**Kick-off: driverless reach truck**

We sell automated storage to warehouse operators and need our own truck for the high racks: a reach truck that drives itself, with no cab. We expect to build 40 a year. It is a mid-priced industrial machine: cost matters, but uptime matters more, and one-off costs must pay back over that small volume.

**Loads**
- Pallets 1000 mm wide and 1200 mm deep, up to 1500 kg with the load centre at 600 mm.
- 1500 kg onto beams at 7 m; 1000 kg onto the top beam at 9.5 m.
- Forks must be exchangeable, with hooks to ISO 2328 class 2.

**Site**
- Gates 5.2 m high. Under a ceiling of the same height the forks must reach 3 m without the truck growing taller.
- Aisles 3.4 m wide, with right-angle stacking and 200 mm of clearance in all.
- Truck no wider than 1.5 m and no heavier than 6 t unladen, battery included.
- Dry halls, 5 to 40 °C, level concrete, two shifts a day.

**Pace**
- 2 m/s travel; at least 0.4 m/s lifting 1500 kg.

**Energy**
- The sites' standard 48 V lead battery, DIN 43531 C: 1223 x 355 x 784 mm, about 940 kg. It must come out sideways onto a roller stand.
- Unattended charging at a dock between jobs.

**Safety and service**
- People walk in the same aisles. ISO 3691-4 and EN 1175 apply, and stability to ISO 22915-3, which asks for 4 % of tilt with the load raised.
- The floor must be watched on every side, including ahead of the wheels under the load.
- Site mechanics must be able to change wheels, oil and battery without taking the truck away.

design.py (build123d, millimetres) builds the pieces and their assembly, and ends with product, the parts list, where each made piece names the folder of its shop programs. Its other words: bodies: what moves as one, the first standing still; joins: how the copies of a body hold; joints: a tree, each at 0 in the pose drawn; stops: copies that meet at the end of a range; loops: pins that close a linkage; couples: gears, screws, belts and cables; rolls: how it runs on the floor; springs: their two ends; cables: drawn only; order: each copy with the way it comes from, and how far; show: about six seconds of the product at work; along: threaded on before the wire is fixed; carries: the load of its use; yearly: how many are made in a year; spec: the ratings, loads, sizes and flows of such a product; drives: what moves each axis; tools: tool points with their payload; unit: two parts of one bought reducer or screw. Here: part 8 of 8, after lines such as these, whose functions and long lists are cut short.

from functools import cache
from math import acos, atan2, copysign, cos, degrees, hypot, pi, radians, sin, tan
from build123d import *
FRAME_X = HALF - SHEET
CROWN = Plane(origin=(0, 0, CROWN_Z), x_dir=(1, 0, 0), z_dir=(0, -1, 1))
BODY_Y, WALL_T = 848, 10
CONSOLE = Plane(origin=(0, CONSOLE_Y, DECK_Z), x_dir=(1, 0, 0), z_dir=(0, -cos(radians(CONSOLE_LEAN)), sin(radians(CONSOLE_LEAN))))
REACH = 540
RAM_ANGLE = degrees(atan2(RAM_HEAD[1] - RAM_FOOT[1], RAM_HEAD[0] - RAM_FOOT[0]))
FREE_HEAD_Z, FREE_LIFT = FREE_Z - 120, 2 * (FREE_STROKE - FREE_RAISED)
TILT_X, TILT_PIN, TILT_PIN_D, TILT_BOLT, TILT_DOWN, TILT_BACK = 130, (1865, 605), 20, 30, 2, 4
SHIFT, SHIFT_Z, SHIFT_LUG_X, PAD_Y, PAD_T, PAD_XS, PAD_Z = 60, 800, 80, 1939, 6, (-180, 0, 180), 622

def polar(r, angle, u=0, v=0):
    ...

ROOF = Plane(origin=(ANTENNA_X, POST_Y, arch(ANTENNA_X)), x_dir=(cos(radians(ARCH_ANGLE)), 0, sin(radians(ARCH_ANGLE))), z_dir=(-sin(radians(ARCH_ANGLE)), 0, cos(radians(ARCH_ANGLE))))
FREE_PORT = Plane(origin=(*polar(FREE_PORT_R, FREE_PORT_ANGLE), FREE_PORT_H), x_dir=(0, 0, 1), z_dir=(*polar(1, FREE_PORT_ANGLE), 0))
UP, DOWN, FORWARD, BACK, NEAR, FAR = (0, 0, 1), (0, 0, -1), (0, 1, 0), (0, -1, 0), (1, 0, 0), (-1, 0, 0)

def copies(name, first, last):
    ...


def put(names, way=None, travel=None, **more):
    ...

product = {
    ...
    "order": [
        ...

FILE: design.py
        {"group": "far load wheel", "steps": [
            put(["Load hub-2", "Load tyre-2"]),
            put(["Wheel bearing outer-3", "Wheel bearing inner-3"], FAR, 50),
            put(["Wheel spacer-2"], NEAR, 90),
            put(["Wheel bearing outer-4", "Wheel bearing inner-4"], NEAR, 50),
            put(["Shim-3"], FAR, 30),
            put(["Shim-4"], NEAR, 30),
        ]},
        put(["@far load wheel"], UP, 300),
        put(["Load axle-1"], NEAR, 170),
        put(["Load axle-2"], FAR, 170),
        put(["Button screw M10x16-1", "Button screw M10x16-2"], NEAR, 28),
        put(["Button screw M10x16-3", "Button screw M10x16-4"], FAR, 28),
        put(["Wheel cap-1", "Wheel cap-2"], UP, 80),
        put(copies("Button screw M6x12", 1, 4), UP, 15),
        {"group": "drive unit", "steps": [
            put(["Gearbox housing-1", "Gearbox input-1", "Gearbox layshaft-1", "Gearbox output-1"]),
            put(["Drive wheel-1"], FAR, 160),
            put(copies("Screw M12x30", 1, 6), FAR, 33),
            put(["Steering gear-1"], UP, 70),
            put(["Slewing inner-1", "Slewing outer-1"], UP, 70),
            put(["Traction stator-1", "Traction rotor-1"], UP, 360),
            put(copies("Screw M10x110", 1, 6), UP, 113),
            put(["Steering lug-1"], FORWARD, 60),
            put(copies("Screw M10x130", 1, 2), UP, 133),
            put(["Brake body-1", "Brake disc-1"], UP, 100),
            put(copies("Screw M8x80", 1, 3), UP, 83),
            put(["Motor encoder-1"], UP, 60),
            put(["Screw M4x10-1", "Screw M4x10-2"], UP, 13),
        ]},
        put(["@drive unit"], DOWN, 1000),
        put(copies("Screw M12x55", 1, 6), path=[(0, 0, 520), (0, -600, 0)]),
        put(["Steering stop-1"], BACK, 250),
        put(copies("Screw M12x70", 1, 2), path=[(0, 0, 520), (0, -600, 0)]),
        {"group": "steering motor", "steps": [
            put(["Steering motor-1", "Steering shaft-1"]),
            put(["Steering pinion-1"], DOWN, 50),
            put(["End washer-1"], DOWN, 30),
            put(["Screw M10x20-1"], DOWN, 23),
        ]},
        put(["@steering motor"], UP, 140),
        put(copies("Screw M8x30", 1, 4), path=[(0, 0, 480), (0, -600, 0)]),
        put(["Fan-1"], path=[(0, 0, 450), (0, -600, 0)]),
        put(["Fan-2"], path=[(0, 0, 450), (0, -600, 0)]),
        put(copies("Screw M4x45", 1, 4), path=[(0, 0, 450), (0, -600, 0)]),
        put(["Reach barrel-1", "Reach rod-1"], list(Vector(*polar(1, RAM_ANGLE))), 700),
        put(["Reach pin-1"], path=[(0, 0, 520), (0, -500, 0)]),
        put(["Screw M8x20-1"], path=[(0, 0, 520), (0, -500, 0)]),
        put(["Wire encoder-1"], FORWARD, 400),
        put(["Screw M5x16-1", "Screw M5x16-2"], UP, 19),
        {"group": "trolley", "steps": [
            put(["Trolley beam-1"]),
            put(["Trolley lug-1"], BACK, 120),
            put(["Trolley deck-1"], UP, 40),
            put(["Trolley side-1"], NEAR, 50),
            put(["Trolley side-2"], FAR, 50),
            put(["Trolley back-1"], BACK, 40),
            put(["Back band-1"], BACK, 30),
            put(["Loop bracket-1"], NEAR, 170),
            put(["Trolley roller stub-1", "Trolley roller stub-2"], NEAR, 90),
            put(["Trolley roller stub-3", "Trolley roller stub-4"], FAR, 90),
            put(["Trolley roller race-1", "Trolley roller-1"], NEAR, 60),
            put(["Trolley roller race-2", "Trolley roller-2"], NEAR, 60),
            put(["Trolley roller race-3", "Trolley roller-3"], FAR, 60),
            put(["Trolley roller race-4", "Trolley roller-4"], FAR, 60),
            put(["Lift tee-1"], FORWARD, 80),
            put(["Screw M6x16-1", "Screw M6x16-2"], FORWARD, 19),
            put(["Junction box-1"], FORWARD, 70),
            put(["Screw M6x16-3", "Screw M6x16-4"], FORWARD, 19),
            put(["Loop clamp-1"], FORWARD, 50),
            put(["Loop clamp-2"], FORWARD, 50),
            put(["Screw M6x55-1", "Screw M6x55-2"], FORWARD, 58),
            put(["Back bush-1", "Back bush-2"], BACK, 30),
        ]},
        put(["@trolley"], FORWARD, 750),
        put(["Reach pin-2"], UP, 140),
        put(["Screw M8x20-2"], UP, 23),
        *[step for k in (1, 2) for step in (
            {"group": f"reach stop {k}", "steps": [put([f"Reach stop-{k}"]), put([f"Track buffer-{k}"], BACK, 21)]},
            put([f"@reach stop {k}"], FORWARD, 50))],
        put(copies("Screw M10x40", 1, 8), FORWARD, 43),
        {"group": "mast", "steps": [
            put(["Mast foot-1"]),
            put(["Outer rail-1", "Outer rail-2"], UP, 50),
            put(["Outer head-1", "Outer head-2"], UP, 260),
            put(["Base tie-1"], BACK, 100),
            put(["Trunnion tie-1"], BACK, 100),
            put(["Anchor tie-1"], BACK, 100),
            put(["Anchor lug-1", "Anchor lug-2"], BACK, 70),
            put(copies("Barrel keeper", 1, 4), FORWARD, 40),
            put(copies("Barrel hook", 1, 4), BACK, 40),
            put(["Low wrap-1"], BACK, 360),
            put(["Top wrap-1"], BACK, 560),
            put(["Sling peg-1", "Head peg-1"], NEAR, 60),
            put(["Sling peg-2", "Head peg-2"], FAR, 60),
            put(["Trunnion plate-1"], NEAR, 40),
            put(["Trunnion plate-2"], FAR, 40),
            put(["Trunnion-1"], NEAR, 80),
            put(["Trunnion-2"], FAR, 80),
            put(["Front scanner-1"], UP, 100),
            put(["Screw M6x16-5", "Screw M6x16-6"], UP, 19),
            put(["Main barrel-1", "Main rod-1"], UP, 4700),
            put(["Main barrel-2", "Main rod-2"], UP, 4700),
            put(["Set screw M10x25-1"], NEAR, 45),
            put(["Set screw M10x25-2"], FAR, 45),
            {"group": "chain end 6", "steps": [
                put(["Chain anchor-1", "Chain end-1"]),
                put(["Anchor nut-1"], DOWN, 70),
            ]},
            put(["@chain end 6"], UP, 100),
            put(["Anchor nut-2"], DOWN, 70),
            put(["Anchor nut-3"], DOWN, 70),
            {"group": "chain end 7", "steps": [
                put(["Chain anchor-2", "Chain end-2"]),
                put(["Anchor nut-4"], DOWN, 70),
            ]},
            put(["@chain end 7"], UP, 100),
            put(["Anchor nut-5"], DOWN, 70),
            put(["Anchor nut-6"], DOWN, 70),
            {"group": "middle stage", "steps": [
                put(["Mast rail-1"]),
                put(["Middle tie-1", "Middle tie-2"], BACK, 150),
                put(["Target tie-1"], BACK, 150),
                put(["Mast rail-2"], FAR, 100),
                put(copies("Middle foot plate", 1, 2), DOWN, 150),
                put(copies("Middle head plate", 1, 2), UP, 150),
                put(["Stage stop-1"], FORWARD, 60),
                put(copies("Sheave bracket", 1, 6), UP, 220),
                put(["Mast crown-1"], UP, 40),
                put(["Mast roller stub-1"], NEAR, 60),
                put(["Mast roller stub-2"], FAR, 60),
                put(["Roller shim-1"], NEAR, 40),
                put(["Mast roller race-1", "Mast roller-1"], NEAR, 60),
                put(["Roller shim-2"], FAR, 40),
                put(["Mast roller race-2", "Mast roller-2"], FAR, 60),
                put(["Stage target-1"], BACK, 30),
                put(["Button screw M8x20-1", "Button screw M8x20-2"], BACK, 23),
                {"group": "inner stage", "steps": [
                    put(["Inner foot-1"]),
                    put(["Inner foot plate-1"], NEAR, 40),
                    put(["Inner foot plate-2"], FAR, 40),
                    put(["Mast rail-3", "Mast rail-4"], UP, 50),
                    put(copies("Inner tie", 1, 3), BACK, 170),
                    put(["Head tie-1"], BACK, 170),
                    put(["Hose tie-1"], BACK, 170),
                    put(["Collar tie-1"], BACK, 170),
                    put(copies("Button screw M6x10", 1, 2), BACK, 13),
                    put(["Free collar-1"], FORWARD, 170),
                    put(["Mast roller stub-3"], NEAR, 60),
                    put(["Mast roller stub-4"], FAR, 60),
                    put(["Roller shim-3"], NEAR, 40),
                    put(["Mast roller race-3", "Mast roller-3"], NEAR, 60),
                    put(["Roller shim-4"], FAR, 40),
                    put(["Mast roller race-4", "Mast roller-4"], FAR, 60),
                    put(["Band clamp-1"], BACK, 50),
                    put(["Band clamp-2"], BACK, 50),
                    put(["Screw M6x55-3", "Screw M6x55-4"], BACK, 58),
                    put(["Free band clamp-1"], FORWARD, 50),
                    put(["Free band clamp-2"], FORWARD, 50),
                    put(["Screw M6x55-5", "Screw M6x55-6"], FORWARD, 58),
                    put(["Free barrel-1", "Free rod-1"], UP, 4600),
                    put(["Screw M16x50-1"], DOWN, 53),
                    put(["Port valve-1"], path=[list(FREE_PORT.z_dir * 20), (0, 0, 200), (0, -300, 0)]),
                    {"group": "chain end 14", "steps": [
                        put(["Chain anchor-3"]),
                        put(["Anchor nut-7"], DOWN, 70),
                    ]},
                    put(["@chain end 14"], UP, 100),
                    put(["Anchor nut-8"], DOWN, 70),
                    put(["Anchor nut-9"], DOWN, 70),
                    {"group": "chain end 15", "steps": [
                        put(["Chain anchor-4"]),
                        put(["Anchor nut-10"], DOWN, 70),
                    ]},
                    put(["@chain end 15"], UP, 100),
                    put(["Anchor nut-11"], DOWN, 70),
                    put(["Anchor nut-12"], DOWN, 70),
                    {"group": "chain end 16", "steps": [
                        put(["Chain anchor-5"]),
                        put(["Anchor nut-13"], DOWN, 70),
                    ]},
                    put(["@chain end 16"], UP, 100),
                    put(["Anchor nut-14"], DOWN, 70),
                    put(["Anchor nut-15"], DOWN, 70),
                    {"group": "carriage", "steps": [
                        put(["Carriage plate-1"]),
                        put(["Carriage side-1"], NEAR, 50),
                        put(["Carriage side-2"], FAR, 50),
                        put(["Carriage rib-1"], DOWN, 40),
                        put(["Carriage tie-1"], BACK, 40),
                        put(["Carriage lug-1"], BACK, 60),
                        put(["Mast roller stub-5", "Mast roller stub-6"], NEAR, 60),
                        put(["Mast roller stub-7", "Mast roller stub-8"], FAR, 60),
                        put(["Roller shim-5"], NEAR, 40),
                        put(["Mast roller race-5", "Mast roller-5"], NEAR, 60),
                        put(["Roller shim-6"], NEAR, 40),
                        put(["Mast roller race-6", "Mast roller-6"], NEAR, 60),
                        put(["Roller shim-7"], FAR, 40),
                        put(["Mast roller race-7", "Mast roller-7"], FAR, 60),
                        put(["Roller shim-8"], FAR, 40),
                        put(["Mast roller race-8", "Mast roller-8"], FAR, 60),
                        put(["Bush-1"], NEAR, 50),
                        put(["Bush-2"], FAR, 50),
                        put(["Edge trim-1"], FORWARD, 40),
                        put(["Edge trim-2"], FORWARD, 40),
                        {"group": "chain end 18", "steps": [
                            put(["Chain anchor-6"]),
                            put(["Anchor nut-16"], DOWN, 70),
                        ]},
                        put(["@chain end 18"], UP, 100),
                        put(["Anchor nut-17"], DOWN, 70),
                        put(["Anchor nut-18"], DOWN, 70),
                        put(["Tilt barrel-1", "Tilt rod-1"], BACK, 120),
                        put(["Tilt barrel-2", "Tilt rod-2"], BACK, 120),
                        put(copies("Screw M10x30", 1, 8), BACK, 33),
                        put(["Selector valve-1"], BACK, 70),
                        put(["Screw M6x16-7", "Screw M6x16-8"], BACK, 19),
                        put(["Twin clamp-1"], BACK, 60),
                        put(["Screw M6x55-13"], BACK, 58),
                        put(["Height encoder-1"], BACK, 80),
                        put(["Screw M5x16-3", "Screw M5x16-4"], BACK, 19),
                        {"group": "tilt frame", "steps": [
                            put(["Tilt beam-1"]),
                            put(["Tilt arm-1", "Tilt arm-2"], BACK, 120),
                            put(copies("Tilt lug", 1, 4), BACK, 110),
                            put(["Slide pad-1"], FORWARD, 30),
                            put(copies("Screw M5x25", 1, 3), BACK, 28),
                            put(["Shift barrel-1", "Shift rod-1"], UP, 250),
                            put(["Screw M12x40-1"], FAR, 43),
                        ]},
                        put(["@tilt frame"], FORWARD, 200),
                        put(["Tilt pin-1"], NEAR, 460),
                        put(["Set screw M8x10-1", "Set screw M8x10-2"], DOWN, 30),
                        {"group": "fork frame", "steps": [
                            put(["Frame web-1"]),
                            put(["Top bar-1"], UP, 110),
                            put(["Low bar-1"], DOWN, 100),
                            put(["Bar lug-1", "Bar lug-2"], BACK, 130),
                            put(["Shift lug-1"], BACK, 110),
                            put(["Flap lug-1", "Flap lug-2"], FORWARD, 50),
                            put(["Grease nipple-1", "Grease nipple-2"], FORWARD, 20),
                            put(["Bush-3"], NEAR, 50),
                            put(["Bush-4"], FAR, 50),
                            put(["Fork camera-1"], FORWARD, 70),
                            put(["Screw M6x16-11", "Screw M6x16-12"], FORWARD, 19),
                            put(["Pallet switch-1"], FORWARD, 80),
                            put(["Pallet switch-2"], FORWARD, 80),
                            put(copies("Screw M6x16", 13, 16), FORWARD, 19),
                            put(["Screw M6x12-1"], FORWARD, 15),
                            put(["Flap spring-1"], FORWARD, 40),
                            {"group": "pallet flap", "steps": [
                                put(["Pallet flap-1"]),
                                put(["Clinch nut M6-1"], BACK, 10),
                            ]},
                            put(["@pallet flap"], FORWARD, 60),
                            put(["Flap screw-1"], NEAR, 25),
                            put(["Flap screw-2"], FAR, 25),
                        ]},
                        put(["@fork frame"], path=[(0, 0, 35), (0, 200, 0)]),
                        put(["Pivot bar-1"], NEAR, 500),
                        put(["Set screw M10x20-1", "Set screw M10x20-2"], UP, 40),
                        put(["Screw M12x40-2"], path=[(66, 0, 0), (0, -50, 0), (0, 0, 600)]),
                        put(["Carriage box-1"], FORWARD, 80),
                        put(["Screw M6x16-9", "Screw M6x16-10"], FORWARD, 19),
                    ]},
                    put(["@carriage"], UP, 4300),
                    put(["Carriage stop-1", "Carriage stop-2"], UP, 100),
                    put(["Screw M16x40-3", "Screw M16x40-4"], FAR, 43),
                    put(["Screw M16x40-5", "Screw M16x40-6"], NEAR, 43),
                    {"group": "free head", "steps": [
                        put(["Free head base-1"]),
                        put(["Free head cheek-1", "Free head cheek-2"], UP, 160),
                    ]},
                    put(["@free head"], UP, 100),
                    put(["Screw M16x45-1"], UP, 48),
                    put(["Free sheave hub-1", "Free sheave-1"], UP, 150),
                    put(["Free hose pulley-1"], UP, 160),
                    put(["Free pin-1"], NEAR, 220),
                    put(["End washer-2"], FAR, 30),
                    put(["Screw M10x20-2"], FAR, 23),
                ]},
                put(["@inner stage"], UP, 4600),
                put(["Stage lug-1"], BACK, 100),
                put(["Screw M16x40-1", "Screw M16x40-2"], BACK, 43),
                put(["Main sheave hub-1", "Main sheave-1"], BACK, 80),
                put(["Main sheave hub-2", "Main sheave-2"], BACK, 80),
                put(["Main hose pulley-1"], BACK, 150),
                put(["Sheave shaft-1"], NEAR, 660),
                put(["End washer-3"], NEAR, 30),
                put(["End washer-4"], FAR, 30),
                put(["Button screw M10x20-1"], NEAR, 23),
                put(["Button screw M10x20-2"], FAR, 23),
            ]},
            put(["@middle stage"], UP, 4700),
            put(["Sunk screw M16x45-1"], UP, 48),
            put(["Sunk screw M16x45-2"], UP, 48),
            {"group": "top roller 1", "steps": [
                put(["Mast roller stub-9"]),
                put(["Roller shim-9"], FAR, 40),
                put(["Mast roller race-9", "Mast roller-9"], FAR, 60),
            ]},
            put(["@top roller 1"], UP, 300),
            {"group": "top roller 2", "steps": [
                put(["Mast roller stub-10"]),
                put(["Roller shim-10"], NEAR, 40),
                put(["Mast roller race-10", "Mast roller-10"], NEAR, 60),
            ]},
            put(["@top roller 2"], UP, 300),
            put(["Screw M16x45-2"], NEAR, 48),
            put(["Screw M16x45-3"], FAR, 48),
            {"group": "top roller 3", "steps": [
                put(["Mast roller stub-11"]),
                put(["Roller shim-11"], FAR, 40),
                put(["Mast roller race-11", "Mast roller-11"], FAR, 60),
            ]},
            put(["@top roller 3"], UP, 200),
            {"group": "top roller 4", "steps": [
                put(["Mast roller stub-12"]),
                put(["Roller shim-12"], NEAR, 40),
                put(["Mast roller race-12", "Mast roller-12"], NEAR, 60),
            ]},
            put(["@top roller 4"], UP, 200),
            put(["Roller washer-1"], UP, 150),
            put(["Roller washer-2"], UP, 150),
            put(["Screw M16x30-1"], NEAR, 33),
            put(["Screw M16x30-2"], FAR, 33),
            put(["Band clamp-3"], BACK, 50),
            put(["Band clamp-4"], BACK, 50),
            put(["Screw M6x55-7", "Screw M6x55-8"], BACK, 58),
            put(["Hose manifold-1"], BACK, 60),
            put(["Button screw M8x16-1", "Button screw M8x16-2"], BACK, 19),
            put(["Screw M16x20-1"], BACK, 23),
            put(["Height encoder-2"], BACK, 80),
            put(["Screw M5x16-5", "Screw M5x16-6"], BACK, 19),
            put(["Trunnion eye-1"], NEAR, 50),
            put(["Trunnion eye-2"], FAR, 50),
        ]},
        put(["@mast"], path=[(0, 0, 10), (0, 800, 0)]),
        put(copies("Screw M16x140", 1, 4), UP, 143),
        put(copies("Screw M12x55", 7, 10), BACK, 58),
        {"group": "fork 1", "steps": [
            put(["Fork-1"]),
            put(["Fork tip-1"], FORWARD, 240),
            put(["Screw M6x20-1", "Screw M6x20-2"], DOWN, 23),
        ]},
        put(["@fork 1"], NEAR, 300),
        {"group": "fork 2", "steps": [
            put(["Fork-2"]),
            put(["Fork tip-2"], FORWARD, 240),
            put(["Screw M6x20-3", "Screw M6x20-4"], DOWN, 23),
        ]},
        put(["@fork 2"], FAR, 300),
        put(["Latch pin-1"], UP, 100),
        put(["Latch pin-2"], UP, 100),
        put(["Screw M10x20-3", "Screw M10x20-4"], UP, 23),
        put(["End washer-5"], NEAR, 30),
        put(["End washer-6"], FAR, 30),
        put(["Screw M10x20-5"], NEAR, 23),
        put(["Screw M10x20-6"], FAR, 23),
        put(["Power bush-1"], FORWARD, 50),
        put(["Power bush-2"], FORWARD, 50),
        put(["Cord bush-1"], BACK, 50),
        put(["Cable bush-1"], BACK, 40),
        put(copies("Cable bush", 8, 11), BACK, 40),
        put(["Cable bush-6", "Cable bush-7"], UP, 40),
        {"group": "electrical plate", "steps": [
            put(["Electrical plate-1"]),
            put(["Cable bush-2"], BACK, 40),
            put(["Power inverter-1"], BACK, 110),
            put(["Power inverter-2"], BACK, 110),
            put(["Steering inverter-1"], BACK, 90),
            put(["Contactor-1"], BACK, 110),
            put(["Fuse-1"], BACK, 70),
            put(["Branch fuses-1"], BACK, 80),
            put(["Charge contactor-1"], BACK, 100),
            put(["Steering fuse-1"], BACK, 70),
            put(["Computer-1"], BACK, 110),
            put(["Safety controller-1"], BACK, 110),
            put(["Converter-1"], BACK, 90),
            put(copies("Screw M6x16", 17, 52), BACK, 19),
            put(["Standoff-1"], BACK, 40),
            put(["Standoff-2"], BACK, 40),
            put(["Standoff-3"], BACK, 40),
            put(["Standoff-4"], BACK, 40),
            put(["Output board-1"], BACK, 30),
            put(copies("Screw M3x6", 1, 4), BACK, 9),
        ]},
        put(["@electrical plate"], path=[(0, -10, 0), (0, 0, -120), (0, -550, 0)]),
        put(copies("Screw M8x25", 1, 6), BACK, 28),
        put(["Valve bank-1"], BACK, 300),
        put(copies("Screw M8x25", 7, 10), BACK, 28),
        {"group": "pump set", "steps": [
            put(["Pump motor-1"]),
            put(["Gear pump-1"], UP, 150),
            put(["Screw M10x30-9", "Screw M10x30-10"], UP, 33),
        ]},
        put(["@pump set"], BACK, 450),
        put(copies("Screw M12x40", 3, 6), path=[(0, 0, 490), (0, -600, 0)]),
        {"group": "tank", "steps": [
            put(["Tank floor-1"]),
            put(["Tank baffle-1"], UP, 50),
            put(["Tank shell-1"], FORWARD, 150),
            put(["Tank back-1"], BACK, 150),
            put(["Drain boss-1"], BACK, 30),
            put(["Tank ring-1"], BACK, 30),
            put(["Gauge boss-1", "Gauge boss-2"], BACK, 30),
            put(["Tank lid-1"], UP, 40),
            put(["Drain valve-1"], BACK, 15),
            put(["Tank gasket-1"], BACK, 20),
            put(["Tank cover-1"], BACK, 20),
            put(copies("Screw M6x16", 59, 66), BACK, 19),
            put(["Level gauge-1"], BACK, 30),
            put(["Gauge bolt-1", "Gauge bolt-2"], BACK, 35),
            put(["Return filter-1"], UP, 760),
            put(["Breather-1"], UP, 20),
            put(["Suction pipe-1"], UP, 720),
            put(copies("Screw M6x16", 53, 56), UP, 19),
        ]},
        put(["@tank"], BACK, 450),
        put(copies("Screw M8x25", 11, 14), UP, 28),
        put(["Battery plug-1"], path=[(0, 100, 0), (0, 0, -200), (1000, 0, 0)]),
        put(["Screw M6x16-57", "Screw M6x16-58"], path=[(0, 100, 0), (0, 0, -200), (1000, 0, 0)]),
        put(["Battery tray-1", "Battery cells-1"], NEAR, 1300),
        {"group": "near gate", "steps": [
            put(["Battery stop-1"]),
            put(["Gate bar-1"], FAR, 30),
        ]},
        put(["@near gate"], NEAR, 50),
        {"group": "far gate", "steps": [
            put(["Battery stop-2"]),
            put(["Gate bar-2"], NEAR, 30),
        ]},
        put(["@far gate"], FAR, 50),
        put(copies("Button screw M10x40", 1, 4), NEAR, 43),
        put(copies("Button screw M10x40", 5, 8), FAR, 43),
        put(["Cable bush-3"], FORWARD, 40),
        put(["Cable bush-4"], FORWARD, 40),
        put(["Loop clamp-3"], FORWARD, 50),
        put(["Loop clamp-4"], FORWARD, 50),
        put(["Screw M6x55-9", "Screw M6x55-10"], FORWARD, 58),
        put(["Cord clamp-1"], NEAR, 60),
        put(["Screw M6x55-11", "Screw M6x55-12"], NEAR, 58),
        {"group": "console", "steps": [
            put(["Hood-1"]),
            put(["Console-1"], BACK, 80),
            put(["Hood end-1"], FORWARD, 30),
            put(["Clinch nut M5-1"], list(-CONSOLE.z_dir), 10),
            put(["Clinch nut M5-2"], list(-CONSOLE.z_dir), 10),
            put(["Clinch nut M5-3"], list(-CONSOLE.z_dir), 10),
            put(["Clinch nut M5-4"], list(-CONSOLE.z_dir), 10),
            put(["Horn-1"], DOWN, 200),
            put(["Button screw M5x10-1", "Button screw M5x10-2"], UP, 13),
            {"group": "bezel", "steps": [
                put(["Bezel-1"]),
                put(["Display-1", "Display glass-1"], list(CONSOLE.z_dir), 140),
                put(copies("Screw M4x8", 1, 4), list(-CONSOLE.z_dir), 11),
                put(["Start button-1"], list(CONSOLE.z_dir), 70),
                put(["Panel nut-1"], list(-CONSOLE.z_dir), 16),
                put(["Start contacts-1"], list(-CONSOLE.z_dir), 10),
                put(["Reset button-1"], list(CONSOLE.z_dir), 70),
                put(["Panel nut-2"], list(-CONSOLE.z_dir), 16),
                put(["Reset contacts-1"], list(-CONSOLE.z_dir), 10),
                put(["Key switch-1"], list(CONSOLE.z_dir), 90),
                put(["Panel nut-3"], list(-CONSOLE.z_dir), 16),
                put(["Key contacts-1"], list(-CONSOLE.z_dir), 10),
            ]},
            put(["@bezel"], list(CONSOLE.z_dir), 80),
            put(copies("Button screw M5x10", 3, 6), list(CONSOLE.z_dir), 13),
            put(["Stop collar-1", "Stop head-1"], list(CONSOLE.z_dir), 90),
            put(["Panel nut-4"], list(-CONSOLE.z_dir), 16),
            put(["Stop contacts-1"], list(-CONSOLE.z_dir), 10),
        ]},
        put(["@console"], UP, 200),
        put(copies("Button screw M6x12", 5, 8), UP, 15),
        put(["Spot lamp-1"], UP, 120),
        put(["Spot lamp-2"], UP, 120),
        put(copies("Screw M5x12", 1, 4), UP, 15),
        {"group": "bridge", "steps": [
            put(["Tall post-1"]),
            put(["Clinch nut M6-2"], FAR, 10),
            put(["Clinch nut M6-3"], FAR, 10),
            put(["Bridge back-1"], BACK, 30),
            put(["Clinch nut M6-4"], FORWARD, 10),
            put(["Clinch nut M6-5"], FORWARD, 10),
            put(["Clinch nut M6-6"], FORWARD, 10),
            put(["Clinch nut M6-7"], FORWARD, 10),
            put(["Bridge floor-1"], DOWN, 90),
            put(["Bridge front-1"], FORWARD, 30),
            put(["Short post-1"], FAR, 120),
            put(["Bridge roof-1"], UP, 120),
            put(["Post cover-1"], UP, 240),
            put(["Clinch nut M5-5", "Clinch nut M5-6"], FAR, 10),
            put(["Clinch nut M5-7", "Clinch nut M5-8"], NEAR, 10),
            put(["Clinch nut M5-9"], FORWARD, 10),
            put(["Button screw M5x10-15"], BACK, 13),
            put(["Lamp base-1", "Lamp lens-1"], NEAR, 60),
            put(["Lamp base-2", "Lamp lens-2"], FAR, 60),
            put(["Panel nut-5"], FAR, 16),
            put(["Panel nut-6"], NEAR, 16),
            put(["Button screw M5x10-7", "Button screw M5x10-8"], NEAR, 13),
            put(["Button screw M5x10-9", "Button screw M5x10-10"], FAR, 13),
            put(["Antenna-1"], list(ROOF.z_dir), 160),
            put(["Panel nut-7"], list(-ROOF.z_dir), 16),
            put(["Pendant-1"], FAR, 70),
            put(["Screw M5x12-5", "Screw M5x12-6"], NEAR, 15),
            put(["Cable bush-5"], BACK, 40),
            {"group": "nose", "steps": [
                put(["Nose cover-1"]),
                put(["Near nose cheek-1"], NEAR, 80),
                put(["Far nose cheek-1"], FAR, 80),
                put(["Nose camera-1"], FORWARD, 300),
                put(["Button screw M4x10-1", "Button screw M4x10-2"], NEAR, 13),
                put(["Button screw M4x10-3", "Button screw M4x10-4"], FAR, 13),
            ]},
            put(["@nose"], BACK, 100),
            put(copies("Button screw M6x12", 9, 12), BACK, 15),
            {"group": "laser cap", "steps": [
                put(["Laser sleeve-1"]),
                put(["Laser lid-1"], UP, 30),
                put(["Laser body-1", "Laser window-1"], DOWN, 200),
                put(copies("Button screw M5x10", 11, 14), UP, 13),
            ]},
            put(["@laser cap"], UP, 100),
            put(["Button screw M6x12-13", "Button screw M6x12-14"], NEAR, 15),
        ]},
        put(["@bridge"], UP, 200),
        put(["Button screw M8x12-1", "Button screw M8x12-2"], NEAR, 15),
        put(["Button screw M8x12-3", "Button screw M8x12-4"], FAR, 15),
        put(["Side sensor-1"], NEAR, 100),
        put(["Side sensor-2"], FAR, 100),
        put(["Sensor guard-1"], NEAR, 110),
        put(["Sensor guard-2"], FAR, 110),
        put(copies("Screw M5x80", 1, 4), UP, 83),
        put(["Button screw M4x10-5", "Button screw M4x10-6"], NEAR, 13),
        put(["Button screw M4x10-7", "Button screw M4x10-8"], FAR, 13),
        put(["Scanner body-1", "Scanner window-1"], NEAR, 110),
        put(["Scanner body-2", "Scanner window-2"], FAR, 110),
        put(["Leg scanner-1", "Leg scanner-2"], UP, 160),
        put(copies("Screw M6x16", 67, 70), UP, 19),
        put(["Door buffer-1", "Door buffer-2"], BACK, 30),
        {"group": "near battery door", "steps": [
            put(["Battery door-1"]),
            put(["Hinge pad-1", "Hinge pad-2"], FAR, 30),
            put(["Hatch strip-1"], NEAR, 30),
            put(["Lock barrel-1", "Lock core-1"], NEAR, 60),
            put(["Lock barrel-2", "Lock core-2"], NEAR, 60),
            put(["Lock nut-1"], FAR, 40),
            put(["Lock nut-2"], FAR, 40),
            put(["Lock tongue-1"], FAR, 10),
            put(["Lock tongue-2"], FAR, 10),
        ]},
        put(["@near battery door"], path=[(0, -10, 0), (100, 0, 0)], turn={"at": [FRAME_X, BODY_Y - 2, 0], "axis": UP, "angle": 2}),
        {"group": "far battery door", "steps": [
            put(["Battery door-2"]),
            put(["Hinge pad-3", "Hinge pad-4"], NEAR, 30),
            put(["Hatch strip-2"], FAR, 30),
            put(["Lock barrel-3", "Lock core-3"], FAR, 60),
            put(["Lock barrel-4", "Lock core-4"], FAR, 60),
            put(["Lock nut-3"], NEAR, 40),
            put(["Lock nut-4"], NEAR, 40),
            put(["Lock tongue-3"], NEAR, 10),
            put(["Lock tongue-4"], NEAR, 10),
        ]},
        put(["@far battery door"], path=[(0, -10, 0), (-100, 0, 0)], turn={"at": [-FRAME_X, BODY_Y - 2, 0], "axis": UP, "angle": -2}),
        put(["Near side panel-1"], NEAR, 30),
        put(["Far side panel-1"], FAR, 30),
        put(["Rating plate-1"], NEAR, 20),
        put(["Hinge leaf-1", "Hinge base-1"], NEAR, 40),
        put(["Hinge leaf-2", "Hinge base-2"], NEAR, 40),
        put(copies("Button screw M5x12", 1, 4), NEAR, 15),
        put(["Hinge leaf-3", "Hinge base-3"], FAR, 40),
        put(["Hinge leaf-4", "Hinge base-4"], FAR, 40),
        put(copies("Button screw M5x12", 5, 8), FAR, 15),
        put(copies("Button screw M5x16", 1, 4), NEAR, 19),
        put(copies("Button screw M5x16", 5, 8), FAR, 19),
        {"group": "shroud 1", "steps": [
            put(["Near shroud-1"]),
            put(["Shroud lid-1"], UP, 30),
        ]},
        put(["@shroud 1"], NEAR, 200),
        {"group": "shroud 2", "steps": [
            put(["Far shroud-1"]),
            put(["Shroud lid-2"], UP, 30),
        ]},
        put(["@shroud 2"], FAR, 200),
        put(copies("Button screw M6x20", 1, 6), UP, 23),
        put(["Service socket-1"], NEAR, 80),
        put(copies("Button screw M5x16", 9, 12), NEAR, 19),
        put(["Charging block-1", "Charging pad-1", "Charging pad-2"], NEAR, 40),
        put(["Screw M5x25-4", "Screw M5x25-5"], NEAR, 28),
        {"group": "near upper panel", "steps": [
            put(["Near upper panel-1"]),
            put(["Reflector-1"], NEAR, 20),
            put(["Stop collar-2", "Stop head-2"], NEAR, 60),
            put(["Panel nut-8"], FAR, 16),
            put(["Stop contacts-2"], FAR, 10),
        ]},
        put(["@near upper panel"], NEAR, 150),
        {"group": "far upper panel", "steps": [
            put(["Far upper panel-1"]),
            put(["Reflector-2"], FAR, 20),
            put(["Stop collar-3", "Stop head-3"], FAR, 60),
            put(["Panel nut-9"], NEAR, 16),
            put(["Stop contacts-3"], NEAR, 10),
        ]},
        put(["@far upper panel"], FAR, 150),
        put(["Button screw M6x12-15", "Button screw M6x12-16"], NEAR, 15),
        put(["Button screw M6x12-17", "Button screw M6x12-18"], FAR, 15),
        put(["Stay washer-3", "Stay washer-4"], UP, 20),
        {"group": "far door", "steps": [
            put(["Far door-1"]),
            put(["Far crown-1"], UP, 260),
            put(["Lap strip-1"], FORWARD, 30),
            put(["Hinge strip-1"], NEAR, 30),
            put(["Stay lug-2"], FORWARD, 30),
            put(["Door strip-1"], FAR, 30),
            put(["Hinge leaf-5", "Hinge base-5"], FAR, 40),
            put(["Hinge leaf-6", "Hinge base-6"], FAR, 40),
            put(copies("Button screw M5x12", 9, 12), FAR, 15),
            put(["Stay washer-2"], UP, 20),
            put(["Door stay-2"], UP, 20),
            put(["Stay washer-6"], UP, 20),
            put(["Stay screw-2"], UP, 26),
        ]},
        put(["@far door"], BACK, 400),
        put(copies("Button screw M5x16", 13, 16), FAR, 19),
        put(["Stay washer-8"], UP, 20),
        put(["Stay screw-4"], UP, 26),
        {"group": "near door", "steps": [
            put(["Near door-1"]),
            put(["Near crown-1"], UP, 260),
            put(["Hinge strip-2"], FAR, 30),
            put(["Stay lug-1"], FORWARD, 30),
            put(["Door strip-2"], NEAR, 30),
            put(["Lock barrel-5", "Lock core-5"], BACK, 60),
            put(["Lock barrel-6", "Lock core-6"], list(CROWN.z_dir), 80),
            put(["Lock nut-5"], FORWARD, 40),
            put(["Lock nut-6"], list(-CROWN.z_dir), 40),
            put(["Lock tongue-5"], FORWARD, 10),
            put(["Lock tongue-6"], list(-CROWN.z_dir), 10),
            put(["Hinge leaf-7", "Hinge base-7"], NEAR, 40),
            put(["Hinge leaf-8", "Hinge base-8"], NEAR, 40),
            put(copies("Button screw M5x12", 13, 16), NEAR, 15),
            put(["Stay washer-1"], UP, 20),
            put(["Door stay-1"], UP, 20),
            put(["Stay washer-5"], UP, 20),
            put(["Stay screw-1"], UP, 26),
        ]},
        put(["@near door"], path=[(24, 0, 0), (0, -400, 0)]),
        put(copies("Button screw M5x16", 17, 20), NEAR, 19),
        put(["Stay washer-7"], UP, 20),
        put(["Stay screw-3"], UP, 26),
    ],
    "show": [
        {"move": {"reach": -REACH, "tilt": TILT_BACK, "steering": 45}, "seconds": 1},
        {"move": {"steering": 0}, "seconds": 0.4},
        {"move": {"traction": -200, "free lift": FREE_LIFT}, "seconds": 1.4},
        {"move": {"main lift": 1800, "tilt": 0}, "seconds": 1.2},
        {"move": {"reach": 0, "side shift": SHIFT}, "seconds": 1},
        {"move": {"main lift": 0, "free lift": 0, "side shift": 0, "traction": 0}, "seconds": 1.8},
    ],
    "spec": {"grams": 4800000, "volts": 48},
}
